**Background**

We are a small firm that builds inspection robots to order, each for a single utility. Our customers want an indoor substation robot: a wheeled base with a camera head and an arm. It reads switchgear, turns selectors and presses buttons on cabinet doors, so that nobody stands in front of live gear. We expect to build 50 a year.

**Goals**

- Work devices 900 to 1,400 mm above the floor, parked with its side 300 mm from the door.
- Turn selectors that need 2.5 N m, with handles up to 12 mm thick. Press buttons that need 20 N.
- Carry 5 kg at the arm's end, tool included.
- See in colour and in heat, all round, and from 80° down to 80° up.
- Drive at 1 m/s and run 8 hours on a charge.
- Stop before it reaches a person. At a cabinet or dock, a slow touch must do no harm.

**Constraints**

- At most 1,200 mm long and 180 kg. With the arm stowed it passes an 800 mm door and turns round in a 1.3 m aisle.
- It crosses 10 mm sills.
- Rooms are dry and dusty, up to 40 °C.
- Someone may lean on the camera head with 200 N.
- Emergency stops are within reach from front and rear.
- Tool face to ISO 9409-1-50-4-M6. The arm's foot takes four M8 bolts on a 132 mm circle, as on our customers' pedestals.
- The dock supplies 48 V and 8 A through two 8 mm sprung pins. They are 56 mm apart, 250 mm above the floor (±15), stand 200 mm proud and press with 30 N each.
- We repair the robots ourselves: any arm joint must change as a unit, and the battery must come out without stripping the hull.
- Our trade is sheet metal and machining. Injection moulds are out of the question at this volume, and edges of large panels are finished by hand.

**Design reasoning**

**1. Arm behind, eyes in front**

The arm stands on a controller box at the rear, 225 mm behind the middle. The camera column and the lidar stand at the front. An arm in the middle would be steadier, but the deck ahead of it takes 575 mm. Centred, that makes a hull of 1,150 mm and about 1,500 over the bumpers, against the 1,200 allowed. The hull is 700 x 400 mm.

The price is that the arm stands 40 mm behind the rear axle. The safety relay therefore frees the wheels only while the arm is folded over the box.

**2. Wheels that climb a sill and scrub round a corner**

Two driven wheels with castors turn more easily. A 100 mm castor, however, needs a push of 0.75 of its load at a 10 mm sill (√(2·50·10 − 10²)/40). A 320 mm wheel needs 0.37. I use four driven 320 mm wheels, 370 mm apart along the hull and 500 across.

- Turning on the spot at 180 kg and friction 0.7: 0.7·180·9.81·0.185/(4·0.25) = 229 N per tyre, or 37 N m. Each 48 V, 200 W gear motor gives 25 N m rated and 40 peak.
- Speed: 360°/s on a 160 mm radius is 1.0 m/s.
- Bearings: a rear tyre with 530 N on it scrubs with 371 N, which is 59 N m at the hub. With the wheel's load added, the outer of two 6205 bearings 23 mm apart carries about 3.3 kN, against 7.8 kN static.

There is no suspension, so the base stands still while the arm pushes. On an uneven floor one wheel may go light.

**3. Six joints, two sizes**

Stretched level, 5 kg centred 60 mm beyond the flange, 0.99 m out, loads the shoulder with 49 N m. The links add about 53 (an estimated 13.3 kg at 0.41 m). The three large joints give 140 N m rated: a 2.3 N m frameless motor through a 100 to 1 strain wave reducer.

One size throughout would simplify stock. But a large motor and reducer weigh 2 kg more than small ones, and three of them in the wrist add 6·9.81·0.85 = 50 N m, which takes the shoulder past its rating. So the wrist has small joints of 14 N m. From the same load they see at most 5·9.81·0.17 = 8.3 N m, and J4 about 2 more from the wrist's own weight.

Each output flange plugs into a neighbouring link and is held by radial screws reached from outside: ten on a large joint, six on a small one. That makes a joint a spare part.

**4. Holding the arm when power fails**

A sprung pin drops between the teeth of a star on the rotor. A rigid star would stop the rotor dead, so it slips between a friction lining and a spring: 150 N·0.55·23.8 mm = 2 N m, or 200 N m at a large joint. That is above its 150 N m peak.

**5. One tool for knobs and buttons**

A 3 N m gear motor turns a fork with a 14 mm slot, and a bronze bush takes the side load. The pusher has 8 mm of travel on a 9 to 24 N spring. Side by side and parallel, one would foul the door while the other works. The pusher therefore leans 25° away, and the wrist sets either one square to the door. A force sensor behind the tool lets the controller stop at 100 N.

**6. A camera head that stays where it points**

Belts would need brakes to hold the head without current. Single-start worms with a lead angle of 4° lock themselves. A 0.26 N m stepper on 60 teeth, at about 35% efficiency, gives 5.5 N m. Pan is endless through a slip ring; tilt runs ±92° between hard pins. The colour and thermal cameras have a pod each.

A 200 N push at the head's top puts 41 N m into the 25 mm spindle with its 13 mm bore: 41,000/1,422 = 29 MPa, against about 190 at yield.

**7. A hull built round the battery**

Eight hours from 48 V and 50 Ah allows 300 W on average. The pack weighs 19 kg and lies low between the wheel motors. Taken out upwards, it would bring deck, column and both shelves with it. It goes down on a bolted hatch instead, which needs a lift. The shelves stay in place, but the battery's plugs lie on the front one, so the front deck still has to be raised to reach them. A folded 4 mm steel tub carries everything; 2 mm aluminium shells cover it and bear no load.

**8. Stopping in time**

Braking at 2 m/s² from 1 m/s takes 250 mm, plus about 100 if the lidar's signal takes 0.1 s. Lidar and sonars watch 500 mm. At a cabinet they are muted and speed falls to 0.25 m/s: 16 mm of braking, and about 7 if the bumper's signal takes no more than 0.03 s, inside the 28 mm that its cushion gives. The bumper is 336 mm wide, so floor sensors under its corners watch the tracks of the tyres.

**9. Cables inside and out**

Power and bus run through the hollow joints from board to board. The tool's lines hang outside in a sleeve, so a customer's tool can be rewired without opening the arm. While the sleeve is on, J1 keeps within 170° and each wrist joint within 180°.

**Making 50 a year**

- Tub, shells, box: laser-cut and folded. Decks: laser-cut and left flat. Edges of the shells and the box's panels are brushed by hand before folding.
- Joint housings (150 of each size) and elbow: sand-cast A356, with the seats of reducer, stator and bearing cut from the housing's mouth.
- Joint caps: printed PA12, since there is no mould.
- Rims: cast A356. Tyres: rubber, 200 a year, from a two-part compression mould that has yet to be priced.
- Flanges, shafts, hubs: turned. Head tray, cheeks, worm brackets: milled.
- Pod bodies: sawn from one extrusion, whose section has bosses for the end screws.
- Bought: motors, reducers, bearings, seals, encoders, cameras, lidar, battery, drives, computers.

**Assembly and service**

1. Build four wheel drives on the bench; bolt them into the tub after shells and bumpers.
2. Fit rear deck, pedestal, lid and arm plate.
3. Lower in the shelves, rear one first; raise the battery from below.
4. Fit the front deck with its column, then the head.
5. Build the joints on the bench; plug them together from foot to wrist, threading the cable.
6. Fit tool and box walls; calibrate.

Fuses, relay and contactor lie open once the front deck is off. Four screws free each box wall.

**Check against the brief**

- Working height: at 1,400 mm met by geometry. The door is 592 mm from J1, less 312 for fork and flange. With the wrist at 1,495 mm, √(280² + 691²) = 746 of the 817 mm available. At 900 mm the elbow bends by about 130°; the room round box and head is to be tested.
- Selectors and buttons: met, 3 N m, 14 mm slot, 24 N.
- Payload 5 kg: met on static torque; the tool takes an estimated 2.3 kg of it. Tipping with the arm stretched to the rear is estimated at 11 kg m against 20, to be tested.
- View: met in travel, with endless pan and ±92°, in colour and heat, but missed to the rear. There the arm stands in the picture, so the robot has to turn. Seeing past it takes a second pair of cameras on the box: is turning enough for you?
- Speed: met, 1.0 m/s. Eight hours: to be tested.
- Stopping and slow touch: to be tested; about 350 and 23 mm on paper, if the signals are as quick as assumed. The arm's own touch isn't shown: the force sensor feels only the tool, so limits of speed and force for the links have to be worked out.
- Length: met, 1,052 mm over the bumpers, about 1,080 with the folded elbow.
- Door: met, 584 mm over the hub caps, about 650 with the folded tool.
- Aisle: met for room, about 1,120 mm swept. Turning on a floor with more grip is to be tested, since at 180 kg it already takes 37 of the 40 N m.
- Mass: 140 kg estimated, to be weighed.
- Sills: met without the rollers, about 30 N m at a loaded rear wheel at 180 kg, with 81 mm free under the hatch screws.
- Dust and 40 °C: to be tested. Joints and pods are sealed; the box breathes room air through open 5.5 mm holes. It needs a dust filter there, and a fan that can draw through it.
- Leaning: missed backwards, otherwise to be tested. 200 N at the housing's top gives 191 N m. Tipping sideways takes 343, or about 241 with the arm stretched to that side (343 − 49 − 53), but backwards only about 200 (140·9.81·0.148), and 88 with the arm stretched to the rear ((20 − 11)·9.81). Two rollers under the rear bumper must catch the robot as it rocks back. How far back they stand, and how high to clear a 10 mm sill, has to be worked out with the arm in that pose. So has what keeps them off a shoe: the floor sensors watch only the tracks of the tyres. On a pod, 161 mm out, the same push puts 32 N m into the pan's worm drive. That is about 860 N of thrust on a 608 bearing that bears about 340 (for so small a bore, a quarter of its static 1.37 kN), so a stronger one must go in, and the teeth have to be worked out.
- Emergency stops: met for front and rear. One is on the column's left and one on each rear corner of the box. With only the two on the left, somebody on the right would reach across under a moving arm.
- Tool face, arm foot and dock: met. Four M6 on 50 mm round a 31.5 mm recess; four M8 on 132 mm; contacts 56 mm apart and 251 mm up, with 45 mm clear between screw heads for the pins' 38, and the bumper only 117 mm proud of them.
- Joint exchange: met, with radial screws at both ends and plugged cables.
- Battery: missed in part. It comes out from below on a lift, but the front deck, with column and head, must first be raised to unplug it. The plugs must move to the pack itself, on leads slack enough to lower it first; room to stow that slack has to be checked. So has the plugs' place, since the hatch's opening leaves only 3 mm ahead of the pack's outlet.

The model that follows still lacks the rollers, the battery's new plugs, the box's filter and the stronger worm bearing. No robot should be released before it has them all.

design.py (build123d, millimetres) builds the pieces and their assembly, and ends with product, the parts list, where each made piece names the folder of its shop programs. Its other words: bodies: what moves as one, the first standing still; joins: how the copies of a body hold; joints: a tree, each at 0 in the pose drawn; stops: copies that meet at the end of a range; couples: gears, screws, belts and cables; rolls: how it runs on the floor; springs: their two ends; cables: drawn only; order: each copy with the way it comes from, and how far; show: about six seconds of the product at work; along: threaded on before the wire is fixed; yearly: how many are made in a year; spec: the ratings, loads, sizes and flows of such a product; drives: what moves each axis; tools: tool points with their payload. Part 1 of 5:

FILE: design.py
"""Substation inspection robot: skid-steered base, six-axis arm with switching tool, pan-tilt camera head."""

import math
from types import SimpleNamespace as Sizes

from build123d import *


# ---------------------------------------------------------------- pose
J1, J2, J3, J4, J5, J6 = -53, 30, -116.5, -38, 0, 55
PAN, TILT = -23, 21
WHEEL_TURN = {-1: -6, 1: -3}  # rear, front

# ---------------------------------------------------------------- hull
HULL_L, HULL_W, HULL_BEVEL, HULL_LOW = 700, 400, 60, 86
SHELL_T, TUB_T, DECK_T, DECK_Z = 2, 4, 5, 372
RIM_Z = DECK_Z - DECK_T  # top of tub and shells
GASKET_T, GASKET_GAP = 3, 2  # foam, and what a shell or cap leaves of it
TUB_X, TUB_Y, TUB_LOW = HULL_L / 2 - SHELL_T - GASKET_GAP, HULL_W / 2 - SHELL_T, 88
TUB_SIDE, TUB_END, TUB_LIP, LIP_Y = 280, 130, 36, 176  # half lengths of the walls, lip and its screw line
FLOOR_Z = TUB_LOW + TUB_T
DECK_SCREW_X = (-56, 40, 120, 262)
DECK_SEAM = -80  # under the box: ahead of it the deck lifts off by its handles
TUB_WINDOW, TUB_WINDOW_X, TUB_WINDOW_Z = (105, 90), (-195, -65, 65, 195), 285  # behind the shells
SHELL_SCREWS = ((110, 215), (264, 130), (264, 280))  # from the middle toward each end, and height; behind the wheels
SHELL_LAP, SHELL_SEAL = 14, (12, 260)  # a shell's ends lap the tub's end walls on foam strips, which take up the tolerance of the bends
KEY_Z, LAMP_Z, PANEL_HOLE, M12_HOLE, PANEL_THREAD, CONTACTS_DEEP = 308, 260, 22.3, 12.5, 13, 47
STOP_D, STOP_COLLAR, STOP_COLLAR_H, STOP_HEAD, STOP_HEAD_H, STOP_RISE, STOP_TRAVEL = 22, 29.5, 11, 40, 19, 39, 5  # the stop button's data sheet
STOP_PANEL, STOP_NUT, STOP_NUT_H, STOP_BLOCK_W, STOP_BLOCK_L, STOP_SCREW = 2, 29, 6, 10, 38, 5.5
BUMPER_Z, BUMPER_T, BUMPER_TIP, BUMPER_END, BUMPER_HALF = 135, 3, 526, 460, 168
BAR_Y, BAR_W, BAR_H, BAR_L, BAR_SCREW_X = 95, 30, 25, 78, (34, 64)
CUSHION, CARRIER_W, EDGE_H, EDGE_SCREW_A = 40, 22, 24, (-42, -14, 14, 42)  # the cushion stands ahead of all steel, and gives 28
BUMPER_R = (BUMPER_HALF**2 + (BUMPER_TIP - BUMPER_END) ** 2) / (2 * (BUMPER_TIP - BUMPER_END))
# A floor sensor under each corner of each bumper looks outward and down, and meets the floor in its wheel's track
FLOOR_SENSOR, FLOOR_SENSOR_PITCH, FLOOR_SENSOR_A, FLOOR_SENSOR_DIP = (20, 31, 11), 25.4, 38, 25
FLOOR_BRACKET_T, FLOOR_BRACKET_W, FLOOR_BRACKET_FOOT, FLOOR_BRACKET_TAB, FLOOR_BRACKET_PITCH, FLOOR_LEAD_Y = 2, 34, 12, 22, 20, 50
SONAR_M, SONAR_DEEP, SONAR_Y, SONAR_Z = 18, 40, 95, 255  # in the tub's end walls
DOCK_W, DOCK_H, DOCK_D, DOCK_Z = 120, 106, 60, 251
CONTACT_W, CONTACT_H, CONTACT_T, CONTACT_Y, CONTACT_PITCH = 30, 76, 3, 28, 52
BATTERY, TRAY_T, TRAY_H, PAD_T, PAD_GAP = (270, 270, 155), 2, 40, 5, 3.5  # hatch and shelves squeeze the foam pads to PAD_GAP
HATCH, HATCH_OPENING, HATCH_SCREW_Y = (348, 290), (304, 282), (-110, 0, 110)  # under the battery
BATTERY_Z = TUB_LOW + TRAY_T + PAD_GAP
SHELF_L, SHELF_W, SHELF_T, SHELF_POST = 560, 318, 6, 160  # both shelves together
SHELF_POST_X = {-1: (-44, -14), 1: (14, 250)}  # rear and front shelf: all under the front deck
SHELF_Z = FLOOR_Z + SHELF_POST + SHELF_T
POWER_BOARD, POWER_BOARD_AT, BOARD_T = (150, 90), (100, -95), 1.6
MAIN_FUSES_AT = {"wheels": (-58, 0), "arm": (-32, 0)}
# units on the shelves and in the box: length, width, height, places. Fuses, contactor and relay lie open once the front deck is off
SHELF_UNITS = {
    "Wheel drive": ((110, 70, 32), [(-75, -105), (-210, -105), (-210, -30), (-75, -30)]),
    "Computer": ((190, 130, 58), [(150, 78)]),
    "Converter 24 V": ((110, 50, 30), [(-75, 50)]),
    "Converter 12 V": ((110, 50, 30), [(-210, 50)]),
    "Braking resistor": ((100, 30, 15), [(-210, 115)]),
    "Safety relay": ((110, 45, 70), [(80, -16)]),
    "Fuse block": ((56, 40, 35), [(238, -16)]),
    "Contactor": ((70, 56, 60), [(230, -95)]),
}
BOX_UNITS = {"Arm controller": ((160, 56, 220), [(-192, -128)]), "Arm supply": ((160, 56, 180), [(-192, 128)])}
UNIT_EAR, UNIT_EAR_T = 9, 2
SHELF_HOLE, GROMMET, LARGE_GROMMET = (178, -14), (12, 8.5), (30, 24)  # a grommet's hole and bore
# where the leads meet the boards
POWER_PLUGS = {"battery": (-45, -28), "wheels": (-55, 28), "arm": (-29, 28), "charger": (2, -32), "24 V": (30, -32), "12 V": (55, -32), "key": (32, 34), "monitor": (54, 34)}
HEAD_PLUGS = {"ring": (-23, -19), "pan": (-2, -19), "tilt": (19, -19), "encoders": (-23, 19), "camera pod": (1, 19), "thermal pod": (21, 19)}

# ---------------------------------------------------------------- wheels; z runs outward from the tub's wall
WHEEL_D, WHEELBASE, TYRE_IN, TYRE_OUT, TREADS = 320, 370, 12, 92, 48
RIM_D, RIM_SEAT, RIM_FACE, RIM_PAD, RIM_LIP, SPOKES, WHEEL_PCD = 240, 228, 86, 76, (84, 90), 5, 78
RIM_DISH, CAP_GRIP = (222, 212), 0.08
RIM_RECESS, RIM_RECESS_AT, RIM_RECESS_DEEP = (26, 26), 44.5, 1.5  # round each wheel bolt
RIM_WELL, RIM_BEAD_W, TYRE_BORE = 225, 4, 221  # the tyre is stretched over the inboard bead, and grips the well while its bond sets
AXLE_D, AXLE_IN, AXLE_OUT, HUB_PILOT, HUB_END = 25, -4, 81, 40, 82
MAIN_BEARING, SPACER_L = (25, 52, 15), 8  # 6205
MAIN_SEAL, CLIP_T, CLIP_GROOVE = (35, 52, 7), 2, (55, 2.15)  # DIN 3760 and DIN 472
BEARING_IN = 14
BEARING_OUT = BEARING_IN + 2 * MAIN_BEARING[2] + SPACER_L
CASE_FLANGE, CASE_PCD, CASE_PILOT, CASE_END = 118, 104, 82, 63
GEARBOX_Z, GEARBOX_SQ, GEARBOX_PILOT, GEARBOX_PCD, GEARBOX_SHAFT, GEARMOTOR_L = -8, 60, 50, 70, 14, 184
KEY_W, KEY_H, KEY_L, KEY_SUNK, KEYWAY_R = 8, 5, 18, 3.1, 14.5  # DIN 6885 low form
WHEEL_KEY_Z, GEARBOX_KEY_W, GEARBOX_KEY_L, GEARBOX_KEY_FLOOR = 68, 5, 25, 5  # the gearbox's key is DIN 6885 A
GEARBOX_SLOT_END = AXLE_IN + GEARBOX_KEY_L + 0.5

# ---------------------------------------------------------------- deck, column and box
HANDLE_X, HANDLE_Y, HANDLE_SPAN, HANDLE_H, HANDLE_D, HANDLE_R = 194, 184, 90, 28, 8, 18
SWITCH_AT, STUB_AT, LIDAR_GLAND_AT = (79, -129), (118, -150), (322, 10)
COLUMN_STOP_Z, BOX_STOP_Z = 610, 620  # on the left of the column and on both rear corners of the box
GYRO_AT, GYRO_PITCH = (-2, -117), 54  # under the deck
# units standing on the deck: size, place, pitch of the two screws
DECK_UNITS = {"Gas sensor": ((48, 36, 83), (152, -116), 34), "Radio": ((92, 40, 118), (226, -116), 70), "Link radio": ((46, 36, 100), (336, -104), 0)}
AERIAL_L = {"Radio": 200, "Link radio": 220}  # both end below the pods at full tilt
AERIAL_X = {"Radio": -18, "Link radio": 5}
TRUNK_D, SLEEVE_D, TRUNK_DECK = 48, 30, (-10, 122)
TRUNK_WALL, TRUNK_LEAN, SLEEVE_WALL, ELBOW_FITTING_R, ELBOW_FITTING_Z = (-300, 606), 12, (-228, 640), 36, 56  # on the box's left wall
COLUMN_X, COLUMN_W, COLUMN_T, COLUMN_TOP = 224, 110, 3, 660
COLUMN_FOOT, FOOT_T, PLUG_H, PLUG_BORE, PLUG_PITCH, CAP_T = 144, 8, 20, 70, 52, 6
COLUMN_BOLT, MIC_Z = 64, 607
LIDAR_X, LIDAR_BODY, LIDAR_Z, LIDAR_HOOD, BRACKET_T = 366, (88, 88, 87), 520, 53, 3
LIDAR_SCREWS, BRACKET_SCREW_Z, LIDAR_CASE_SCREW = ((332, 590), (368, 590)), (548, 590), (-15, 24)
ARM_X, ARM_Z, ARM_PLATE, ARM_PLATE_T = -225, 715, 190, 12
BOX_REAR, BOX_FRONT, BOX_HALF, BOX_T, BOX_LOW, BOX_TOP = -450, -55, 190, 2, 393, ARM_Z - ARM_PLATE_T
BOX_REAR_BEVEL, BOX_FRONT_BEVEL, BOX_DROP = (-355, 110), (-88, 160), 32
VENT_AT, VENT_RINGS, VENT_PITCH, VENT_D = (-340, 509), 7, 8.5, 5.5
PLINTH_REAR, PLINTH_FRONT, PLINTH_T, PLINTH_BOLT_X = -368, -95, 20, (-262, -190, -118)
BOX_FLOOR_T, BOX_STRIP_W, BOX_STRIP_TOP, BOX_SCREW_Y, BOX_SCREW_Z = 3, 80, 660, 22, (420, 642)  # strips behind the walls' two seams
BOX_FLOOR_Z = DECK_Z + PLINTH_T + BOX_FLOOR_T
POST_D, POST_PITCH = 30, 150
PENDANT_AT = (-78, 416)
SERVICE_PORT, SERVICE_PORT_AT = (44, 26, 4), (-118, 412)
FAN_AT, FAN_SQ, FAN_T, FAN_PITCH = (-332, -140, 509), 80, 25, 71.5

# ---------------------------------------------------------------- arm
UPPER_ARM, FOREARM, FOREARM_PLANE = 425, 392, 121.5
UPPER_TUBE, FORE_TUBE = (86, 3), (75, 2.5)
FOOT_D, FOOT_H, FOOT_PCD, FOOT_SEAT = 149, 25, 132, 8
FOOT_DOWEL, DOWEL_SLOT = 8, 1  # a dowel that only clocks its piece stands in a radial slot, so much longer than wide
ELBOW_R, ELBOW_BRANCH, ELBOW_REACH, ELBOW_SOCKET, ELBOW_BLEND = 46, 84, 70, 22, 5
TUBE_PIN, TUBE_PIN_IN = (4, 8), 11  # two dowels clock and lock each bonded tube end, so far from the tube's end
HOLDER_X, HOLDER_OFF, HOLDER_W, TOOL_LEAD_D = 296, 60, 30, 14  # the sleeve's holder on the forearm, and the lead that goes on to the tool
TOOL_FLANGE_L, ISO_D, ISO_PCD, ISO_RECESS = 37, 63, 50, 31.5  # ISO 9409-1-50-4-M6
SLANT, STAR_T, BEARING_W = 11, 2, 7
BALL_D, RACE_DEEP, RACE_PLAY = 3.5, 0.6, 0.1  # of the motors' rear bearings, whose floating outer rings hang on their balls
PRELOAD_H, LINING_T, MOTOR_RING_T, JOINT_RING_T, READ_GAP, BRAKE_PIN_D = 1.5, 1, 2, 4, 0.5, 4
READ_HEAD = (4, 7)  # across and along its ring
SOLENOID_A, LEAD_A, STANDOFF_A = 120, 240, (60, 180, 300)
# A joint module: z runs along its axis toward the cap
# preload and clutch are wave springs: outside, bore, sheet, working height. tube: outside, bore, and the seat of the encoder's ring
LARGE = Sizes(
    name="Large", od=122, wall=4.5, blend=6, branch=116, reach=72, drop=64, mouth=-60, rim=48, top=73, cap_r=11, cap_t=2.5,
    socket=104, socket_l=12, radial=(4, 16), radial_at=(30, 62, 90, 118, 150), collar=112,
    seat=-45, flange=115, flange_t=9, pcd=102, screws=12, m=4, case=90, case_l=27.5, out_d=76, out_l=21, out_pcd=57,
    in_d=42, in_pcd=35.5, in_screw=(3, 55), hollow=29,
    stator=85, stack=23, coil=5.5, coil_rim=2.2, gap_d=63, rotor_bore=51, shoulder=12,
    web=19.5, sleeve=96, bearing=(45, 58, 7), preload=(57.6, 52, 0.5, PRELOAD_H), post_r=41, post=(3, 15, 12),
    star=(27, 29.5), pilot=43, clutch=(51.6, 43.5, 0.7, 2.4), motor_ring=54, ring_bore=29, solenoid=(20, 11, 10), solenoid_r=40, lead_r=38, lead_d=8,
    board=102, board_hole=30, tube=(22, 16, 19), tube_bearing=(20, 27, 4), cable=6, loop=18, branch_plug=(31, -15), tube_plug=(29, 17))
SMALL = Sizes(
    name="Small", od=79, wall=3.5, blend=5, branch=76, reach=49.5, drop=45, mouth=-42, rim=32, top=56, cap_r=12, cap_t=2,
    socket=66, socket_l=9.5, radial=(3, 10), radial_at=(30, 90, 150), collar=72,
    seat=-27.5, flange=74, flange_t=7, pcd=64, screws=8, m=3, case=54, case_l=18, out_d=45, out_l=19, out_pcd=34,
    in_d=27, in_pcd=19.5, in_screw=(2.5, 40), hollow=14,
    stator=50, stack=8, coil=4, coil_rim=1.6, gap_d=35, rotor_bore=26, shoulder=8,
    web=13.5, sleeve=61, bearing=(25, 37, 7), preload=(36.6, 31.5, 0.4, PRELOAD_H), post_r=25, post=(2.5, 14, 9),
    star=(16, 17.6), pilot=24.4, clutch=(29.6, 24.7, 0.4, 1.5), motor_ring=35, ring_bore=15, solenoid=(16, 11, 10), solenoid_r=24.5, lead_r=24, lead_d=5,
    board=68, board_hole=15, tube=(12, 7, 9), tube_bearing=(10, 15, 4), cable=3, loop=11.5, branch_plug=(20.5, -10.5), tube_plug=(20.5, 10.5))
MOTOR_LEADS_AT, MOTOR_LEAD_PITCH, MOTOR_LEAD_HOLE = (-20.5, -35), 5.4, 1.75  # a large motor's three leads are soldered through its board
WRIST_BUNDLE_D, WRIST_PAIR_D = 2.4, 2  # past the elbow each pole is four cores of 0.25 mm2, which bend under a small cap; the CAN pair runs beside them
for size in (LARGE, SMALL):
    size.out_z = size.seat - size.out_l  # the reducer's output face
    size.in_z = size.seat + size.case_l + 6  # its input end
    size.spigot_end = -size.drop - size.socket_l + 0.5
    size.web_top = size.web + BEARING_W + PRELOAD_H + 1.5
    size.shaft_top = size.web_top + 1.5
    size.star_z = size.shaft_top + 1.5 + LINING_T
    size.hub_top = size.star_z + STAR_T + size.clutch[3]
    size.board_z = size.web_top + size.post[1]
    size.head_r = (size.motor_ring - READ_HEAD[0]) / 2  # over the ring's rim: the heads of the rotor's screws pass 1.5 or more inside it
    size.tube_top = size.board_z + 4 + JOINT_RING_T
    size.ring_top = size.seat + 3 * size.m  # top of the ring that carries the reducer

# ---------------------------------------------------------------- tool; z runs out from the arm's flange
SENSOR_D, SENSOR_H, SENSOR_PCD = 70, 20, 50
TOOL_T, TOOL_GAP = 6, 52
TOOL_TOP = SENSOR_H + 2 * TOOL_T + TOOL_GAP
TOOL_BASE = [(-122, -14), (-96, -52), (-24, -66), (44, -56), (44, 36), (-20, 70), (-74, 70), (-122, 36)]
TOOL_ROOF = [(-68, -30), (-26, -68), (14, -74), (90, -34), (36, 44), (-24, 70), (-68, 70)]
TOOL_POSTS, TOOL_WALL_AT, TOOL_WALL_A, TOOL_WALL = [(35, -46), (28, 32), (-14, 56)], (-44, -43), -42, (48, 8)
TURNER_AT, PUSHER_AT, EYE_AT, PLUG_AT = (-48, 46), (24, -22), (-102, 11), (-72, -18)
TURNER_MOTOR, TURNER_PCD = (36, 110), 28
STEM_Z, BARREL_Z, FORK_Z, STEM_D = (84.5, 150), (130, 205), 230, 12
BUSH_D, BUSH_BORE, BUSH_L = 34, 20, 20
# The pusher leans away from the fork, and each works with its own axis square to the door: the fork ends 21 behind the pressed tip
PUSHER_LEAN, PUSHER_BLOCK, PUSHER_BLOCK_PITCH = 25, (35, 25, 14), 26
PUSHER_D, PUSHER_TIP, PUSHER_TIP_L, PUSHER_TRAVEL, PUSHER_STEM = 10, 140, 16, 8, 6  # along its own axis, from the roof's top
GUIDE_D, GUIDE_Z, GUIDE_FLOOR, GUIDE_REAMED, GUIDE_DRILL = 16, (-29, 17), -24, -14, 9.7
PUSHER_WIRE, PUSHER_SPRING_D, PUSHER_SPRING_L, PUSHER_SPRING_FREE = 1, 9.4, 20, 25  # 9 to 24 N
EYE_BODY, RING_LIGHT = (40, 40, 58), (92, 13)
GUARD_W, GUARD_H, GUARD_T = 50, 56, 3
TOOL_PLUG_H, PLUG_OUTLET = 48, 26  # the plug ends 11 short of the wrist, and its lead leaves sideways

# ---------------------------------------------------------------- head; x along the tilt axis, looking to -y
PAN_FLANGE, PAN_PCD, PAN_Z, PAN_TOP = 165, 140, COLUMN_TOP + CAP_T, 724
SPINDLE_FLANGE, SPINDLE_PCD, SPINDLE_BORE, SLIP_RING_L = 68, 54, 13, 26
HEAD_W, HEAD_D, HEAD_LOW, HEAD_SEAM, HEAD_TOP, HOOD_T, CHEEK_T, TRAY_ROUND = 168, 154, 742, 800, 957, 2, 12, 6
HEAD_IN = HEAD_W / 2 - CHEEK_T
HOOD_Z = HEAD_TOP - HEAD_D / 2  # centre of the hood's curve
TILT_Z, TILT_BEARING, TILT_SEAL, TILT_BORE, TILT_COLLAR, TILT_END = 865, (25, 37, 7), (25, 35, 4), 14, 29, 118
PAN_BEARING_Z = HEAD_LOW + 11
PAN_LIP_Z = PAN_BEARING_Z + 2 * MAIN_BEARING[2] + SPACER_L
MODULE, WHEEL_TEETH, WORM_D, WORM_WHEEL_W, WORM_WHEEL_L, WORM_WHEEL_HUB, BACKLASH = 1.25, 60, 17.5, 12, 20, 38, 0.15
WORM_CENTRES = (MODULE * WHEEL_TEETH + WORM_D) / 2
WORM_LEAD = math.pi * MODULE
LEAD_ANGLE = math.degrees(math.atan(MODULE / WORM_D))
WORM_H = SPACER_L + WORM_WHEEL_L - WORM_WHEEL_W / 2  # of the worm over its bracket's foot
WORM_HALF, WORM_MOTOR_X, WORM_BEARING_X, WORM_BEARING, WORM_FOOT_W, WORM_FOOT_T, WORM_FOOT_PITCH = 12, -36, 22, (8, 22, 7), 25, 6, 34
NEMA_SQ, NEMA_L, NEMA_PITCH, NEMA_PILOT = 42.3, 34, 31, 22  # NEMA 17
WORM_HUB, WORM_CHAMFER = 14, 3  # both ends of the thread are chamfered down to its root
WORM_CLIP = (7.6, 0.9, 0.8)  # DIN 471: groove, its width, and the clip's thickness
WORM_DOWEL, WORM_DOWEL_AT = (3, 16), ((-16, -9), (14.5, -9))  # they fix the centres of worm and wheel
AXIS_RING, AXIS_RING_SUNK, AXIS_HEAD_T = (66, 54, 2), 1, 4  # the absolute encoders of pan and tilt
TILT_RANGE, TILT_PIN, TILT_PIN_R, TILT_PIN_SUNK = 92, (5, 20), 27, 8  # its hard stops
SPINDLE_TOP = PAN_LIP_Z + SPACER_L + WORM_WHEEL_L + 5
HOOD_SCREW_Z, CHEEK_SCREW_Y = 812, 45
HEAD_BOARD, HEAD_BOARD_Z = (84, 48), 910
POD_X, POD_R, POD_CENTRE, POD_LOW, POD_BEVEL, POD_WALL, POD_SIDE = 161, 64, 4, -68, 30, 3, 6
POD_L, BEZEL_T, BACK_T, POD_HUB_Y = 256, 12, 8, -12
POD_PORTS = [(40, 44), (-40, 44), (-30, -59), (30, -59)]
POD_HUB_D, POD_HUB_T, POD_HUB_BOSS, POD_HUB_PCD = 60, 5, 36, 48
WINDOW_D, WINDOW_T, APERTURE = 78, 3, 70
SHADE_T, SHADE_A, SHADE_Z, SHADE_SCREW_Z = 1.5, 150, (-120, 168), (-105, -5, 28)
SPOT_D, SPOT_Y, SPOT_Z = 52, 98, (42, 132)
SPOT_LEDS, SPOT_LED_D, SPOT_LED_PCD = 3, 15, 20
WIPER_AT, WIPER_PARK, WIPER_SWEEP, WIPER_L, WIPER_W, WIPER_T = (-24, 46), 250, 85, 64, 5, 6
WIPER_PIN, WIPER_PIN_R, WIPER_PIN_SUNK, WIPER_GLAND = (3, 14), 12, 7, (4.6, 1.4)  # the arm's stops, and the room for its shaft's O-ring
V_RING_W = 6  # as fitted
SLED_Y, SLED_W, SLED_L, SLED_T, SLED_TAB_Y, CAMERA_SCREW_Z = -40, 40, 110, 2, -56, (-35, -75)

CLEAR = {2: 2.4, 2.5: 2.9, 3: 3.4, 4: 4.5, 5: 5.5, 6: 6.6, 8: 9}
PITCH = {2: 0.4, 2.5: 0.45, 3: 0.5, 4: 0.7, 5: 0.8, 6: 1, 8: 1.25}
CAP_HEAD = {2: 3.8, 2.5: 4.5, 3: 5.5, 4: 7, 5: 8.5, 6: 10, 8: 13}
HEX_KEY = {2: 1.5, 2.5: 2, 3: 2.5, 4: 3, 5: 4, 6: 5, 8: 6}
CLINCH = {4: (5.4, 7.9, 2), 6: (8.7, 11, 4)}  # a self-clinching nut's shank, body and height
SLIP, BOND, SEAT, JOURNAL = 0.05, 0.06, 0.02, 0.01  # on the diameter: a spigot's play, a bond line, the grip on a bearing (C3) or dowel, and in a bearing
TUBE_BOND = 0.3  # a wider bond line, for tube as it is drawn
LEAD_IN = 0.5
LIP = 0.4  # how far a rubber lip is bent by what it runs on
UP = (Align.CENTER, Align.CENTER, Align.MIN)
DOWN = (Align.CENTER, Align.CENTER, Align.MAX)
FLIP = Rot(180, 0, 0)


# ================================================================ features
def polar(r, angle):
    return r * math.cos(math.radians(angle)), r * math.sin(math.radians(angle))


def facing(point, way):
    """A place whose +z points along way: the mouth of a hole, the seat of a screw."""
    return Plane(origin=point, z_dir=way).location


def circle_of(pcd, count, z=0, start=0, down=False):
    return [Pos(*polar(pcd / 2, start + k * 360 / count), z) * (FLIP if down else Pos()) for k in range(count)]


def square_of(dx, dy, z=0, centre=(0, 0), down=False):
    return [Pos(centre[0] + i * dx / 2, centre[1] + j * dy / 2, z) * (FLIP if down else Pos()) for i in (-1, 1) for j in (-1, 1)]


def radial(s, d, z):
    """The places of the screws round a joint's socket; none lies where the next housing would shut out the key."""
    return [Rot(0, 0, side * angle) * Pos(d / 2, 0, z) * Rot(0, 90, 0) for side in (-1, 1) for angle in s.radial_at]


def within(frame, places):
    return [frame * place for place in places]


def sunk(places, depth):
    return [place * Pos(0, 0, -depth) for place in places]


def turned(*profile, mode=Mode.ADD):
    """Revolves a half section about z. A corner is (diameter, z), or (diameter, z, chamfer)."""
    corners, points = [Vector(c[0] / 2, c[1]) for c in profile], []
    for k, corner in enumerate(corners):
        if len(profile[k]) > 2:
            points += [corner + (corners[n % len(corners)] - corner).normalized() * profile[k][2] for n in (k - 1, k + 1)]
        else:
            points.append(corner)
    with BuildSketch(Plane.XZ) as half:
        Polygon(*[(p.X, p.Y) for p in points], align=None)
    revolve(half.sketch, Axis.Z, mode=mode)


def ring(od, bore, low, high, mode=Mode.ADD):
    turned((bore, low), (od, low), (od, high), (bore, high), mode=mode)


def block(x, y, z, mode=Mode.ADD):
    with Locations((min(x), min(y), min(z))):
        Box(abs(x[1] - x[0]), abs(y[1] - y[0]), abs(z[1] - z[0]), align=Align.MIN, mode=mode)


def prism(points, thickness, plane=Plane.XY, radius=0, mode=Mode.ADD):
    with BuildSketch(plane) as outline:
        Polygon(*points, align=None)
        if radius:
            fillet(outline.vertices(), radius)
    extrude(outline.sketch, thickness, dir=plane.z_dir, mode=mode)


def rectangle(w, h, centre=(0, 0)):
    return [(centre[0] + i * w / 2, centre[1] + j * h / 2) for i, j in ((-1, -1), (1, -1), (1, 1), (-1, 1))]


def holes(places, d, depth):
    with Locations(*places):
        Hole(d / 2, depth)


def countersinks(places, m, depth):
    """For ISO 10642 heads."""
    with Locations(*places):
        CounterSinkHole(CLEAR[m] / 2, 1.12 * m, depth, 90)


def counterbores(places, m, seat, depth):
    holes(places, CLEAR[m], depth)
    holes(places, math.ceil(CAP_HEAD[m] + 0.5), seat)


def lead_ins(places, d):
    with Locations(*places):
        Cone(d / 2 - LEAD_IN, d / 2 + LEAD_IN, 2 * LEAD_IN, align=DOWN, mode=Mode.SUBTRACT)


def dowel_slot(place, d, depth):
    """Along x of place, for a dowel of that diameter."""
    with BuildSketch(Plane(place)) as slot:
        SlotOverall(d + SEAT + DOWEL_SLOT, d + SEAT)
    extrude(slot.sketch, -depth, mode=Mode.SUBTRACT)


def across(d, z):
    """Two places that face each other across a tube."""
    return [facing((0, side * d / 2, z), (0, side, 0)) for side in (-1, 1)]


def folded(points, t, r, plane, width):
    """Sheet whose outer skin runs through points and turns left at each, with inside radius r."""
    outer = [Vector(p) for p in points]
    lefts = [Vector(0, 0, 1).cross((b - a).normalized()) for a, b in zip(outer, outer[1:])]
    inner = [p + (m + n) * (t / (1 + m.dot(n))) for p, m, n in zip(outer, [lefts[0], *lefts], [*lefts, lefts[-1]])]
    with BuildSketch(plane) as section:
        with BuildLine():
            FilletPolyline(*outer, radius=r + t)
            FilletPolyline(*inner, radius=r)
            Line(outer[0], inner[0])
            Line(outer[-1], inner[-1])
        make_face()
    extrude(section.sketch, width, dir=plane.z_dir)


def shaft_keyway(z):
    """On the +x side of a 25 mm shaft."""
    with BuildSketch(Plane.YZ.offset(AXLE_D / 2 - KEY_SUNK)) as slot:
        with Locations((0, z)):
            SlotOverall(KEY_L + 0.2, KEY_W, rotation=90)
    extrude(slot.sketch, KEY_H, mode=Mode.SUBTRACT)


def hub_keyway(low, high):
    block((0, KEYWAY_R), (-KEY_W / 2, KEY_W / 2), (low, high), Mode.SUBTRACT)


def hexagon(flats, low, high, mode=Mode.ADD):
    with BuildSketch(Plane.XY.offset(low)) as section:
        RegularPolygon(flats / 2, 6, major_radius=False)
    extrude(section.sketch, high - low, mode=mode)


# ================================================================ standard parts
def make_screw(kind, m, length):
    with BuildPart() as screw:
        tip = [(0, -length), (m, -length, 0.1 * m)]
        if kind == "ISO4762":
            top = m
            turned(*tip, (m, 0), (CAP_HEAD[m], 0), (CAP_HEAD[m], top, 0.1 * m), (0, top))
        elif kind == "ISO7380":
            top, head = 0.55 * m, 10.5 if m == 6 else 14 if m == 8 else 1.9 * m
            turned(*tip, (m, 0), (head, 0), (head, 0.15 * top), (0.9 * head, 0.4 * top), (0.45 * head, top), (0, top))
        elif kind == "ISO10642":
            top = 0
            turned(*tip, (m, -0.62 * m), (2.24 * m, 0), (0, 0))
        else:
            top = 0
            turned(*tip, (m, 0), (0, 0))
        hexagon(HEX_KEY[m] * {"ISO4762": 1, "ISO4026": 0.62}.get(kind, 0.75), top - 0.45 * m, top, Mode.SUBTRACT)
    return screw.part


def make_nut(m):
    with BuildPart() as nut:
        hexagon({4: 7, 5: 8, 8: 13}[m], 0, {4: 3.2, 5: 4.7, 8: 6.8}[m])
        Hole(m / 2)
    return nut.part


def make_clinch_nut(m):
    shank, body, height = CLINCH[m]
    with BuildPart() as nut:
        turned((m, -0.9), (shank, -0.9), (shank, 0), (body, 0), (body, height), (m, height))
    return nut.part


def make_stud(m, length):
    with BuildPart() as rod:
        turned((0, -length), (m, -length, 0.1 * m), (m, 0, 0.1 * m), (0, 0))
    return rod.part


def make_ring(od, bore, height):
    with BuildPart() as part:
        ring(od, bore, 0, height)
    return part.part


def make_pin(d, length):
    with BuildPart() as pin:
        turned((0, 0), (d, 0, 0.1 * d), (d, length, 0.1 * d), (0, length))
    return pin.part


def ball_row(track, width, play, mode):
    with Locations((0, 0, width / 2)):
        Torus((track + BALL_D) / 2 - RACE_DEEP, BALL_D / 2 + play, mode=mode)


def make_inner_ring(bore, od, width, balls=False):
    outside = bore + 0.32 * (od - bore)
    with BuildPart() as part:
        turned((bore, 0, 0.3), (outside, 0), (outside, width), (bore, width, 0.3))
        if balls:
            ball_row(outside, width, RACE_PLAY, Mode.SUBTRACT)
    return part.part


def make_outer_ring(bore, od, width, balls=False):
    track = bore + 0.32 * (od - bore)
    with BuildPart() as part:
        turned((track + 0.6, 0), (od, 0, 0.3), (od, width, 0.3), (track + 0.6, width))
        if balls:
            ball_row(track, width, 0, Mode.ADD)
    return part.part


def make_lip_seal(shaft, od, width):
    room = od - shaft
    with BuildPart() as seal:
        turned((shaft + 0.2 * room, 0), (od, 0, 0.4), (od, width), (od - 0.28 * room, width), (od - 0.28 * room, 0.3 * width), (shaft + 0.35 * room, 0.3 * width),
               (shaft + 0.35 * room, 0.9 * width), (shaft - LIP, 0.8 * width), (shaft - LIP, 0.65 * width), (shaft + 0.2 * room, 0.3 * width))
    return seal.part


def make_circlip(od, bore, t, gap):
    with BuildPart() as clip:
        ring(od, bore, 0, t)
        block((0, od), (-gap / 2, gap / 2), (0, t), Mode.SUBTRACT)
    return clip.part


def make_wave_spring(od, bore, t, height):
    """Three waves, at its working height."""
    wave = (height - t) / 2
    rims = [Edge.make_spline([(*polar(d / 2, a), wave + wave * math.cos(math.radians(3 * a))) for a in range(0, 360, 10)], periodic=True) for d in (bore, od)]
    with BuildPart() as spring:
        extrude(Face.make_surface_from_curves(*rims), t, dir=(0, 0, 1))
    return spring.part


def make_o_ring(bore, cord):
    with BuildPart() as seal:
        Torus((bore + cord) / 2, cord / 2)
    return seal.part


def make_v_ring(shaft, width):
    """Its lip presses on the face at z = 0."""
    bore = shaft - LIP
    with BuildPart() as seal:
        turned((bore, width), (shaft + 6, width), (shaft + 8, 2.3), (shaft + 2.5, 2.3), (shaft + 9, 0.2), (shaft + 8, -LIP), (bore, 2))
    return seal.part


def make_key():
    with BuildPart() as key:
        with BuildSketch(Plane.YZ.offset(AXLE_D / 2 - KEY_SUNK)):
            SlotOverall(KEY_L, KEY_W, rotation=90)
        extrude(amount=KEY_H)
    return key.part


def make_standoff(m, length, stud):
    with BuildPart() as post:
        hexagon({2.5: 5, 3: 5.5, 6: 10}[m], 0, length)
        if stud:
            Cylinder(m / 2, stud, align=DOWN)
        holes([Pos(0, 0, length)] + [FLIP] * (not stud), m, 2.5 * m)
    return post.part


def make_panel_nut(m):
    with BuildPart() as nut:
        hexagon(m + 5, 0, 4)
        Hole(m / 2)
    return nut.part


# ================================================================ hull
def octagon(x, y, x_flat, y_flat):
    return [(x, -y_flat), (x, y_flat), (x_flat, y), (-x_flat, y), (-x, y_flat), (-x, -y_flat), (-x_flat, -y), (x_flat, -y)]


def axle_frame(end, side):
    return Pos(end * WHEELBASE / 2, side * TUB_Y, WHEEL_D / 2) * Rot(-side * 90, 0, 0)


def bevel_place(side, z):
    """The middle of a rear corner face."""
    x, y = HULL_BEVEL / 2 - HULL_L / 2, side * (HULL_W / 2 - HULL_BEVEL / 2)
    return Plane(origin=(x, y, z), x_dir=(-side, -1, 0), z_dir=(-1, side, 0)).location


def shell_screws(side):
    return [facing((end * x, side * HULL_W / 2, z), (0, side, 0)) for end in (-1, 1) for x, z in SHELL_SCREWS]


def shell_seal_place(end, side):
    return Plane(origin=(end * TUB_X, side * (TUB_END - SHELL_LAP / 2), RIM_Z - SHELL_SEAL[1] / 2), x_dir=(0, 1, 0), z_dir=(end, 0, 0)).location


def bumper_frame(end):
    return Rot(0, 0, 90 - 90 * end)


def bar_frame(end, side):
    return bumper_frame(end) * Pos(TUB_X, side * BAR_Y, BUMPER_Z - BUMPER_T - BAR_H / 2)


BAR_END_SCREWS = [facing((0, y, 0), (-1, 0, 0)) for y in (-8, 8)]
BAR_TOP_SCREWS = [Pos(x, 0, BAR_H / 2) for x in BAR_SCREW_X]
BUMPER_PLATE_SCREWS = [Pos(TUB_X + x, side * BAR_Y, 0) for x in BAR_SCREW_X for side in (-1, 1)]
BUMPER_CENTRE = Pos(BUMPER_TIP - BUMPER_R, 0, 0)
CARRIER_R = BUMPER_R - CUSHION - CARRIER_W / 2
EDGE_SCREWS = [BUMPER_CENTRE * Pos(*polar(CARRIER_R, a)) for a in EDGE_SCREW_A]
FLOOR_BRACKETS = {side: BUMPER_CENTRE * Rot(0, 0, side * FLOOR_SENSOR_A) * Pos(CARRIER_R + 1, 0, -BUMPER_T - EDGE_H) for side in (-1, 1)}  # at the bend, under the carrier
FLOOR_BRACKET_SCREWS = [Pos(4.5 - FLOOR_BRACKET_FOOT, way * FLOOR_BRACKET_PITCH / 2, -FLOOR_BRACKET_T) * FLIP for way in (-1, 1)]
FLOOR_SENSOR_SEAT = Rot(0, FLOOR_SENSOR_DIP, 0) * Pos(FLOOR_BRACKET_TAB - FLOOR_SENSOR[0] / 2, 0, -FLOOR_BRACKET_T) * FLIP  # under the bracket's tab; its beam runs along x
FLOOR_SENSOR_SCREWS = [Pos(FLOOR_SENSOR[0] / 2 - 4, way * FLOOR_SENSOR_PITCH / 2, 0) for way in (-1, 1)]
CARRIER_THREADS = [p for frame in FLOOR_BRACKETS.values() for p in within(frame, sunk(FLOOR_BRACKET_SCREWS, FLOOR_BRACKET_T))]
SONARS = {end: [facing((end * TUB_X, side * SONAR_Y, SONAR_Z), (end, 0, 0)) for side in (-1, 1)] for end in (-1, 1)}
# the glands of the safety edge, in the middle, and of the floor sensor on each side of it
BUMPER_GLANDS = {(end, side): bumper_frame(end) * facing((TUB_X, side * FLOOR_LEAD_Y, BUMPER_Z - BUMPER_T - EDGE_H / 2), (1, 0, 0)) for end in (-1, 1) for side in (-1, 0, 1)}
DOCK_FRAME = Plane(origin=(-TUB_X, 0, DOCK_Z), x_dir=(0, -1, 0), z_dir=(-1, 0, 0)).location
DOCK_SCREWS = square_of(DOCK_W - 20, DOCK_H - 20, down=True)
DOCK_LEADS = [Pos(side * CONTACT_Y, 0, 0) * FLIP for side in (-1, 1)]
CONTACT_SCREWS = [Pos(0, way * CONTACT_PITCH / 2, CONTACT_T) for way in (-1, 1)]
DECK_SCREWS = [Pos(x, side * LIP_Y, DECK_Z) for x in DECK_SCREW_X for side in (-1, 1)]
PLINTH_BOLTS = [Pos(x, side * LIP_Y, BOX_FLOOR_Z) for x in PLINTH_BOLT_X for side in (-1, 1)]
SHELF_POSTS = {end: [Pos(x, side * (SHELF_W / 2 - 8), FLOOR_Z) for x in row for side in (-1, 1)] for end, row in SHELF_POST_X.items()}
CASE_SCREWS = circle_of(CASE_PCD, 6)
TRAY_SCREWS = square_of(220, 220, TUB_LOW + TRAY_T)
HATCH_SCREWS = [Pos(end * (HATCH[0] + HATCH_OPENING[0]) / 4, y, TUB_LOW - TUB_T) * FLIP for end in (-1, 1) for y in HATCH_SCREW_Y]
POWER_BOARD_FRAME = Pos(*POWER_BOARD_AT) * Rot(0, 0, 180)
POWER_BOARD_HOLES = square_of(POWER_BOARD[0] - 10, POWER_BOARD[1] - 10)


def wall_holes(places, d):
    """Through a wall of the hull, from the outside."""
    holes(sunk(places, -SHELL_T - TUB_T), d, 2 * (SHELL_T + TUB_T) + 1)


def make_tub():
    with BuildPart() as tub:
        lip = TUB_Y - TUB_LIP
        folded([(-lip, RIM_Z), (-TUB_Y, RIM_Z), (-TUB_Y, TUB_LOW), (TUB_Y, TUB_LOW), (TUB_Y, RIM_Z), (lip, RIM_Z)], TUB_T, TUB_T, Plane.YZ.offset(-TUB_SIDE), 2 * TUB_SIDE)
        folded([(-TUB_X, RIM_Z), (-TUB_X, TUB_LOW), (TUB_X, TUB_LOW), (TUB_X, RIM_Z)], TUB_T, TUB_T, Plane.XZ.offset(-TUB_END), 2 * TUB_END)
        prism(octagon(TUB_X - 3 * TUB_T, TUB_Y - 3 * TUB_T, TUB_SIDE, TUB_END), TUB_T, Plane.XY.offset(TUB_LOW))
        corner = [(TUB_X - 3 * TUB_T - 1, TUB_END - 1), (TUB_X - 3 * TUB_T, TUB_END + TUB_T), (TUB_X - 2, TUB_END + TUB_T), (TUB_X - 2, TUB_END + 9), (TUB_SIDE + 9, TUB_Y - 2),
                  (TUB_SIDE + TUB_T, TUB_Y - 2), (TUB_SIDE + TUB_T, TUB_Y - 3 * TUB_T), (TUB_SIDE - 1, TUB_Y - 3 * TUB_T - 1)]
        for end in (-1, 1):
            for side in (-1, 1):
                prism([(end * x, side * y) for x, y in corner], TUB_T, Plane.XY.offset(TUB_LOW))
        axles = [axle_frame(end, side) for end in (-1, 1) for side in (-1, 1)]
        holes(axles, CASE_PILOT, TUB_T)
        holes([p for axle in axles for p in within(axle, CASE_SCREWS)], CLINCH[6][0], TUB_T)
        for x in TUB_WINDOW_X:
            prism(rectangle(*TUB_WINDOW, (x, TUB_WINDOW_Z)), 2 * TUB_Y, Plane.XZ.offset(-TUB_Y), 15, Mode.SUBTRACT)
        wall_holes(shell_screws(-1) + shell_screws(1), 4)
        wall_holes([p for end in (-1, 1) for side in (-1, 1) for p in within(bar_frame(end, side), BAR_END_SCREWS)], CLEAR[6])
        wall_holes(within(DOCK_FRAME, DOCK_SCREWS), CLEAR[5])
        wall_holes(within(DOCK_FRAME, DOCK_LEADS), GROMMET[0])
        wall_holes(BUMPER_GLANDS.values(), M12_HOLE)
        wall_holes(SONARS[-1] + SONARS[1], SONAR_M + 0.5)
        holes(DECK_SCREWS, 4, DECK_T + TUB_T)
        holes(PLINTH_BOLTS, CLINCH[6][0], BOX_FLOOR_Z - RIM_Z + TUB_T)
        holes(SHELF_POSTS[-1] + SHELF_POSTS[1], CLEAR[6], TUB_T)
        prism(rectangle(*HATCH_OPENING), TUB_T, Plane.XY.offset(TUB_LOW), 8, Mode.SUBTRACT)
        holes(HATCH_SCREWS, CLINCH[6][0], 2 * TUB_T)
    return tub.part


def make_battery_hatch():
    with BuildPart() as hatch:
        prism(rectangle(*HATCH), TUB_T, Plane.XY.offset(TUB_LOW - TUB_T), 8)
        holes(HATCH_SCREWS, CLEAR[6], TUB_T)
        holes(TRAY_SCREWS, 3, TRAY_T + TUB_T)
    return hatch.part


def make_shell(side):
    """It seats on the tub's side alone, and no fitting passes through both."""
    x, y, edge = HULL_L / 2, HULL_W / 2, SHELL_LAP - TUB_END
    skin = [(-x, edge), (-x, HULL_BEVEL - y), (HULL_BEVEL - x, -y), (x - HULL_BEVEL, -y), (x, HULL_BEVEL - y), (x, edge)]
    with BuildPart() as shell:
        folded([(-side * a, -side * b) for a, b in skin], SHELL_T, 2 * SHELL_T, Plane.XY.offset(HULL_LOW), RIM_Z - HULL_LOW)
        wall_holes([axle_frame(end, side) for end in (-1, 1)], CASE_FLANGE + 2)
        wall_holes(shell_screws(side), CLEAR[4])
        holes([bevel_place(side, LAMP_Z)], M12_HOLE, SHELL_T + 1)
        if side < 0:
            holes([bevel_place(side, KEY_Z)], PANEL_HOLE, SHELL_T + 1)
    return shell.part


def make_shell_seal():
    with BuildPart() as seal:
        prism(rectangle(*SHELL_SEAL), GASKET_T)
    return seal.part


def deck_unit_screws(name):
    _, (x, y), pitch = DECK_UNITS[name]
    spots = [(x - pitch / 2, y), (x + pitch / 2, y)] if pitch else [(x - 8, y - 13), (x - 8, y + 13)]
    return [Pos(*spot, RIM_Z) * FLIP for spot in spots]


def deck_unit_lead(name):
    _, (x, y), pitch = DECK_UNITS[name]
    return (x, y) if pitch else (x - 8, y)


def fitting_screws(d):
    return circle_of(d + 20, 2, 4, 90)


HANDLE_SCREWS = [Pos(HANDLE_X + way * HANDLE_SPAN / 2, side * HANDLE_Y, RIM_Z) * FLIP for side in (-1, 1) for way in (-1, 1)]
GYRO_SCREWS = [Pos(GYRO_AT[0] + way * GYRO_PITCH / 2, GYRO_AT[1], DECK_Z) for way in (-1, 1)]
COLUMN_BOLTS = square_of(2 * COLUMN_BOLT, 2 * COLUMN_BOLT)


def deck_plate(end):
    """The deck's outline, ahead of the seam or behind it."""
    prism(octagon(HULL_L / 2, HULL_W / 2, HULL_L / 2 - HULL_BEVEL, HULL_W / 2 - HULL_BEVEL), DECK_T, Plane.XY.offset(RIM_Z), 6)
    split(bisect_by=Plane.YZ.offset(DECK_SEAM + end * 0.25), keep=Keep.TOP if end > 0 else Keep.BOTTOM)


def make_rear_deck():
    with BuildPart() as deck:
        deck_plate(-1)
        holes(PLINTH_BOLTS, CLEAR[6], BOX_FLOOR_Z - RIM_Z)
        holes([Pos(ARM_X, 0, DECK_Z)], 40, DECK_T)  # lets the hull's warm air up to the fan
    return deck.part


def make_front_deck():
    def on_top(*spots):
        return [Pos(*spot, DECK_Z) for spot in spots]

    with BuildPart() as deck:
        deck_plate(1)
        countersinks(DECK_SCREWS + GYRO_SCREWS + HANDLE_SCREWS, 4, DECK_T)
        holes(within(Pos(COLUMN_X, 0, DECK_Z), COLUMN_BOLTS), CLEAR[8], DECK_T)
        holes(on_top((COLUMN_X, 0)), LARGE_GROMMET[0], DECK_T)
        holes(on_top(SWITCH_AT), PANEL_HOLE, DECK_T)
        holes(on_top(STUB_AT), 6, DECK_T)
        holes(on_top(LIDAR_GLAND_AT), 20.3, DECK_T)
        for name in DECK_UNITS:
            holes(deck_unit_screws(name), CLEAR[4], DECK_T)
            holes(on_top(deck_unit_lead(name)), GROMMET[0], DECK_T)
        holes(on_top(TRUNK_DECK), TRUNK_D + 1, DECK_T)
        holes(within(Pos(*TRUNK_DECK, DECK_Z), fitting_screws(TRUNK_D)), 4, DECK_T + 4)
    return deck.part


def make_handle():
    half = HANDLE_SPAN / 2
    with BuildPart() as handle:
        with BuildLine(Plane.XZ) as path:
            FilletPolyline((-half, 0), (-half, HANDLE_H), (half, HANDLE_H), (half, 0), radius=HANDLE_R)
        with BuildSketch(Plane((-half, 0, 0))):
            Circle(HANDLE_D / 2)
        sweep(path=path.wire())
        holes([Pos(way * half, 0, 0) * FLIP for way in (-1, 1)], 4, 9)
    return handle.part


def bumper_outline():
    """Of plate and cushion together."""
    root = HULL_L / 2 + 2
    with BuildSketch() as outline:
        with BuildLine():
            Polyline((BUMPER_END, BUMPER_HALF), (root, TUB_END + 10), (root, -TUB_END - 10), (BUMPER_END, -BUMPER_HALF))
            ThreePointArc((BUMPER_END, -BUMPER_HALF), (BUMPER_TIP, 0), (BUMPER_END, BUMPER_HALF))
        make_face()
        fillet(outline.vertices(), 10)
    return outline.sketch


def make_bumper_plate():
    whole = bumper_outline()
    with BuildPart() as plate:
        with BuildSketch(Plane.XY.offset(-BUMPER_T)):
            add(whole)
            with Locations(BUMPER_CENTRE):
                Circle(BUMPER_R - CUSHION - 0.5, mode=Mode.INTERSECT)
        extrude(amount=BUMPER_T)
        holes(BUMPER_PLATE_SCREWS, CLEAR[6], BUMPER_T)
        holes(EDGE_SCREWS, CLEAR[4], BUMPER_T)
    return plate.part


def make_bumper_bar():
    with BuildPart() as bar:
        block((0, BAR_L), (-BAR_W / 2, BAR_W / 2), (-BAR_H / 2, BAR_H / 2))
        holes(BAR_END_SCREWS, 6, 20)
        holes(BAR_TOP_SCREWS, 6, 16)
    return bar.part

def make_safety_edge():
    """Its carrier lies under the plate; its cushion stands ahead of the plate, flush with the top."""
    whole, back, low = bumper_outline(), BUMPER_R - CUSHION, -BUMPER_T - EDGE_H
    with BuildPart() as edge:
        with BuildSketch(Plane(BUMPER_CENTRE * Rot(0, 0, -70) * Rot(90, 0, 0))) as section:
            Polygon((back - CARRIER_W, low), (BUMPER_R - 0.2, low), (BUMPER_R - 0.2, 0), (back, 0), (back, -BUMPER_T), (back - CARRIER_W, -BUMPER_T), align=None)
            fillet(section.vertices().group_by(Axis.X)[-1], 8)
        revolve(axis=Axis(BUMPER_CENTRE.position, (0, 0, 1)), revolution_arc=140)
        extrude(whole, -low, dir=(0, 0, -1), mode=Mode.INTERSECT)
        holes(sunk(EDGE_SCREWS, BUMPER_T), 4, 10)
        holes(CARRIER_THREADS, 3, 8)
    return edge.part


def make_floor_bracket():
    skin = [polar(FLOOR_BRACKET_TAB, -FLOOR_SENSOR_DIP), (0, 0), (-FLOOR_BRACKET_FOOT, 0)]
    with BuildPart() as bracket:
        folded(skin, FLOOR_BRACKET_T, FLOOR_BRACKET_T, Plane.XZ.offset(-FLOOR_BRACKET_W / 2), FLOOR_BRACKET_W)
        holes(FLOOR_BRACKET_SCREWS, CLEAR[3], FLOOR_BRACKET_T)
        holes(within(FLOOR_SENSOR_SEAT, FLOOR_SENSOR_SCREWS), 3, FLOOR_BRACKET_T)
    return bracket.part


def make_floor_sensor():
    length, width, height = FLOOR_SENSOR
    with BuildPart() as sensor:
        prism(rectangle(length, width), height, radius=1)
        holes([facing((length / 2, way * 5, height / 2), (1, 0, 0)) for way in (-1, 1)], 8, 1)  # its two lenses
        holes(sunk(FLOOR_SENSOR_SCREWS, -height), 3.2, height)
    return sensor.part


def make_charging_block():
    with BuildPart() as dock:
        prism(rectangle(DOCK_W, DOCK_H), DOCK_D, radius=10)
        holes(DOCK_SCREWS, 5, 20)
        holes(DOCK_LEADS, 12, DOCK_D)
        holes([Pos(side * CONTACT_Y, 0, DOCK_D - CONTACT_T) * p for side in (-1, 1) for p in CONTACT_SCREWS], 3, 14)
    return dock.part


def make_charging_contact():
    with BuildPart() as contact:
        prism(rectangle(CONTACT_W, CONTACT_H), CONTACT_T, radius=5)
        countersinks(CONTACT_SCREWS, 3, CONTACT_T)
    return contact.part


def make_battery_tray():
    x, y = BATTERY[0] / 2 + TRAY_T + 2, BATTERY[1] / 2 + TRAY_T + 2
    with BuildPart() as tray:
        folded([(-x, TRAY_H), (-x, 0), (x, 0), (x, TRAY_H)], TRAY_T, TRAY_T, Plane.XZ.offset(10 - y), 2 * y - 20)
        folded([(-y, TRAY_H), (-y, 0), (y, 0), (y, TRAY_H)], TRAY_T, TRAY_T, Plane.YZ.offset(10 - x), 2 * x - 20)
        holes(sunk(TRAY_SCREWS, TUB_LOW), CLEAR[3], TRAY_T)
    return tray.part


def make_battery():
    length, width, height = BATTERY
    with BuildPart() as pack:
        prism(rectangle(length, width), height, radius=8)
        block((length / 2, length / 2 + 14), (SHELF_HOLE[1] - 20, SHELF_HOLE[1] + 20), (height - 36, height - 14))  # outlet of its leads
    return pack.part


def make_battery_pad():
    with BuildPart() as pad:
        prism(rectangle(200, 200), PAD_T, radius=10)
    return pad.part


def unit_screws(size):
    length, width, _ = size
    return [Pos(way * (length / 2 + UNIT_EAR / 2), way * (width / 2 - 8), UNIT_EAR_T) for way in (-1, 1)]


def units_screws(units, z):
    return [Pos(*spot, z) * p for size, spots in units.values() for spot in spots for p in unit_screws(size)]


def unit_terminal(size):
    return 0, size[1] / 2 - 8, size[2] + 6


def make_unit(size):
    """A cased electronic unit with two mounting ears and a plug-in terminal strip."""
    length, width, height = size
    with BuildPart() as unit:
        prism(rectangle(length, width), height, radius=2)
        prism(rectangle(length + 2 * UNIT_EAR, width), UNIT_EAR_T, radius=2)
        holes(unit_screws(size), CLEAR[4], UNIT_EAR_T)
        _, y, z = unit_terminal(size)
        block((-0.35 * length, 0.35 * length), (y - 5, y + 5), (height, z))
        for k in range(int((width - 22) // 8)):  # cooling grooves
            block((-0.4 * length, 0.4 * length), (5 + 8 * k - width / 2, 9 + 8 * k - width / 2), (height - 3, height), Mode.SUBTRACT)
    return unit.part


def shelf_units(end):
    return {name: (size, [spot for spot in spots if end * spot[0] > 0]) for name, (size, spots) in SHELF_UNITS.items()}


def make_shelf(end):
    with BuildPart() as shelf:
        prism(rectangle(SHELF_L / 2 - 2, SHELF_W, (end * SHELF_L / 4, 0)), SHELF_T, Plane.XY.offset(-SHELF_T), 6)
        holes(sunk(SHELF_POSTS[end], FLOOR_Z), CLEAR[6], SHELF_T)
        holes(units_screws(shelf_units(end), 0), 4, SHELF_T + UNIT_EAR_T)
        if end > 0:
            holes([Pos(*SHELF_HOLE)], LARGE_GROMMET[0], SHELF_T)
            holes(within(POWER_BOARD_FRAME, POWER_BOARD_HOLES), 3, SHELF_T)
    return shelf.part


def make_plain_board(size, screw_holes, pegs=()):
    with BuildPart() as board:
        prism(rectangle(*size), BOARD_T)
        holes(sunk(screw_holes, -BOARD_T), 3.2, BOARD_T)
        for peg in pegs:
            holes([Pos(*peg, BOARD_T)], 2.4, BOARD_T)
    return board.part


def make_panel_part(head, m, behind=0, depth=0):
    """A round device held in one hole: head is its outline (diameter, z) in front of the panel."""
    with BuildPart() as device:
        back = [(0, -depth), (behind, -depth), (behind, -PANEL_THREAD)] if behind else [(0, -PANEL_THREAD)]
        turned(*back, (m, -PANEL_THREAD), (m, 0), *head, (0, head[-1][1]))
    return device.part


def switch_tongue(mode=Mode.ADD):
    """It keys the contact blocks to the end of a turned switch."""
    block((-2, 2), (-8, 8), (-PANEL_THREAD, 3 - PANEL_THREAD), mode)


def make_stop_body():
    with BuildPart() as body:
        Cylinder(STOP_COLLAR / 2, STOP_COLLAR_H, align=UP)
        fillet(body.edges().group_by(Axis.Z)[-1], 1.2)
        Cylinder(STOP_D / 2, PANEL_THREAD, align=DOWN)
        with Locations((0, 0, STOP_COLLAR_H)):
            Cylinder(0.41 * STOP_D + 0.15, 2 * STOP_TRAVEL + 2, mode=Mode.SUBTRACT)  # the head's stem slides here
    return body.part


def make_stop_head():
    with BuildPart() as head:
        with Locations((0, 0, STOP_RISE - STOP_HEAD_H / 2)):
            Cylinder(STOP_HEAD / 2, STOP_HEAD_H)
        fillet(head.edges().group_by(Axis.Z)[-1], 0.5 * STOP_HEAD_H)
        fillet(head.edges().group_by(Axis.Z)[0], 1.5)
        with Locations((0, 0, STOP_COLLAR_H - 0.8)):
            Cylinder(0.41 * STOP_D, STOP_RISE - STOP_COLLAR_H - 2, align=UP)
        with BuildSketch(Plane.XY.offset(STOP_RISE)):  # arrows that show the way to turn
            for a in (0, 120, 240):
                SlotArc(CenterArc((0, 0), 0.19 * STOP_HEAD, a, 60), 0.035 * STOP_HEAD)
                with Locations(Location((*polar(0.19 * STOP_HEAD, a), 0), (0, 0, a + 30))):
                    RegularPolygon(0.07 * STOP_HEAD, 3)
        extrude(amount=-0.7, mode=Mode.SUBTRACT)
    return head.part


def make_stop_nut():
    with BuildPart() as nut:
        with Locations((0, 0, -STOP_PANEL - STOP_NUT_H / 2)):
            Cylinder(STOP_NUT / 2, STOP_NUT_H)
            with PolarLocations(STOP_NUT / 2, 12):
                Cylinder(0.05 * STOP_NUT, STOP_NUT_H, mode=Mode.SUBTRACT)
            Cylinder(STOP_D / 2, STOP_NUT_H, mode=Mode.SUBTRACT)
    return nut.part


def make_contact_blocks(keyed):
    """They clip on behind a 22 mm switch once its nut is tight."""
    low = -PANEL_THREAD - 6
    with BuildPart() as contacts:
        with Locations((0, 0, low + 3)):
            Box(STOP_COLLAR, STOP_COLLAR, 6)  # coupling on the body's end
        fillet(contacts.edges().filter_by(Axis.Z), 2)
        if keyed:
            switch_tongue()
        with Locations((0, 0, (low - CONTACTS_DEEP) / 2)):
            with GridLocations(STOP_BLOCK_W, 0, 2, 1):
                Box(STOP_BLOCK_W - 0.3, STOP_BLOCK_L, CONTACTS_DEEP + low)
        with GridLocations(STOP_BLOCK_W, STOP_BLOCK_L, 2, 2):
            with Locations((0, 0, 8 - CONTACTS_DEEP)):
                Box(4.5, 12, 4.5, mode=Mode.SUBTRACT)  # the wire goes in at the block's end
        with GridLocations(STOP_BLOCK_W, STOP_BLOCK_L - 10, 2, 2):
            with Locations((0, 0, -CONTACTS_DEEP)):
                Cylinder(STOP_SCREW / 2 + 0.5, 6, mode=Mode.SUBTRACT)
            with Locations((0, 0, 2.2 - CONTACTS_DEEP)):
                Cylinder(STOP_SCREW / 2, 2.4)  # terminal screw, sunk
            with Locations((0, 0, 1 - CONTACTS_DEEP)):
                Box(STOP_SCREW, 1, 1.6, mode=Mode.SUBTRACT)
    return contacts.part


def make_key_switch():
    with BuildPart() as switch:
        add(make_panel_part([(36, 0), (36, 6, 2), (24, 6), (24, 12, 1)], 22))
        block((-1, 1), (-10, 10), (12, 28))
        switch_tongue(Mode.SUBTRACT)
    return switch.part


def make_main_switch():
    with BuildPart() as switch:
        add(make_panel_part([(40, 0), (40, 4), (36, 4), (36, 16, 3)], 22))
        holes(circle_of(46, 5, 16, 90), 16, 12)  # finger flutes
        block((-14, 14), (-3, 3), (16, 22))
        switch_tongue(Mode.SUBTRACT)
    return switch.part


def make_microphone():
    with BuildPart() as speaker:
        add(make_panel_part([(50, 0), (50, 7, 2)], 12, 11, 18))
        holes([Pos(0, 0, 7)], 9, 1)
        holes([place for row in (1, 2, 3) for place in circle_of(6 + 11 * row, 8 * row, 7)], 2.5, 2)  # its grille
    return speaker.part


def make_signal_lamp():
    with BuildPart() as lamp:
        prism(rectangle(56, 16), 8, radius=3)
        Cylinder(6, 14, align=DOWN)
    return lamp.part


def make_service_port():
    length, width, height = SERVICE_PORT
    with BuildPart() as port:
        prism(rectangle(length, width), height - 1.5, radius=3)
        prism(rectangle(length - 4, width - 4), height, radius=2)  # its flap
        Cylinder(6, 9, align=DOWN)
    return port.part


def make_gland(m, bore):
    with BuildPart() as gland:
        turned((bore, -12), (m, -12), (m, 0), (1.5 * m, 0), (1.5 * m, 6), (1.3 * m, 6), (1.3 * m, 16, 0.2 * m), (bore, 16))
    return gland.part
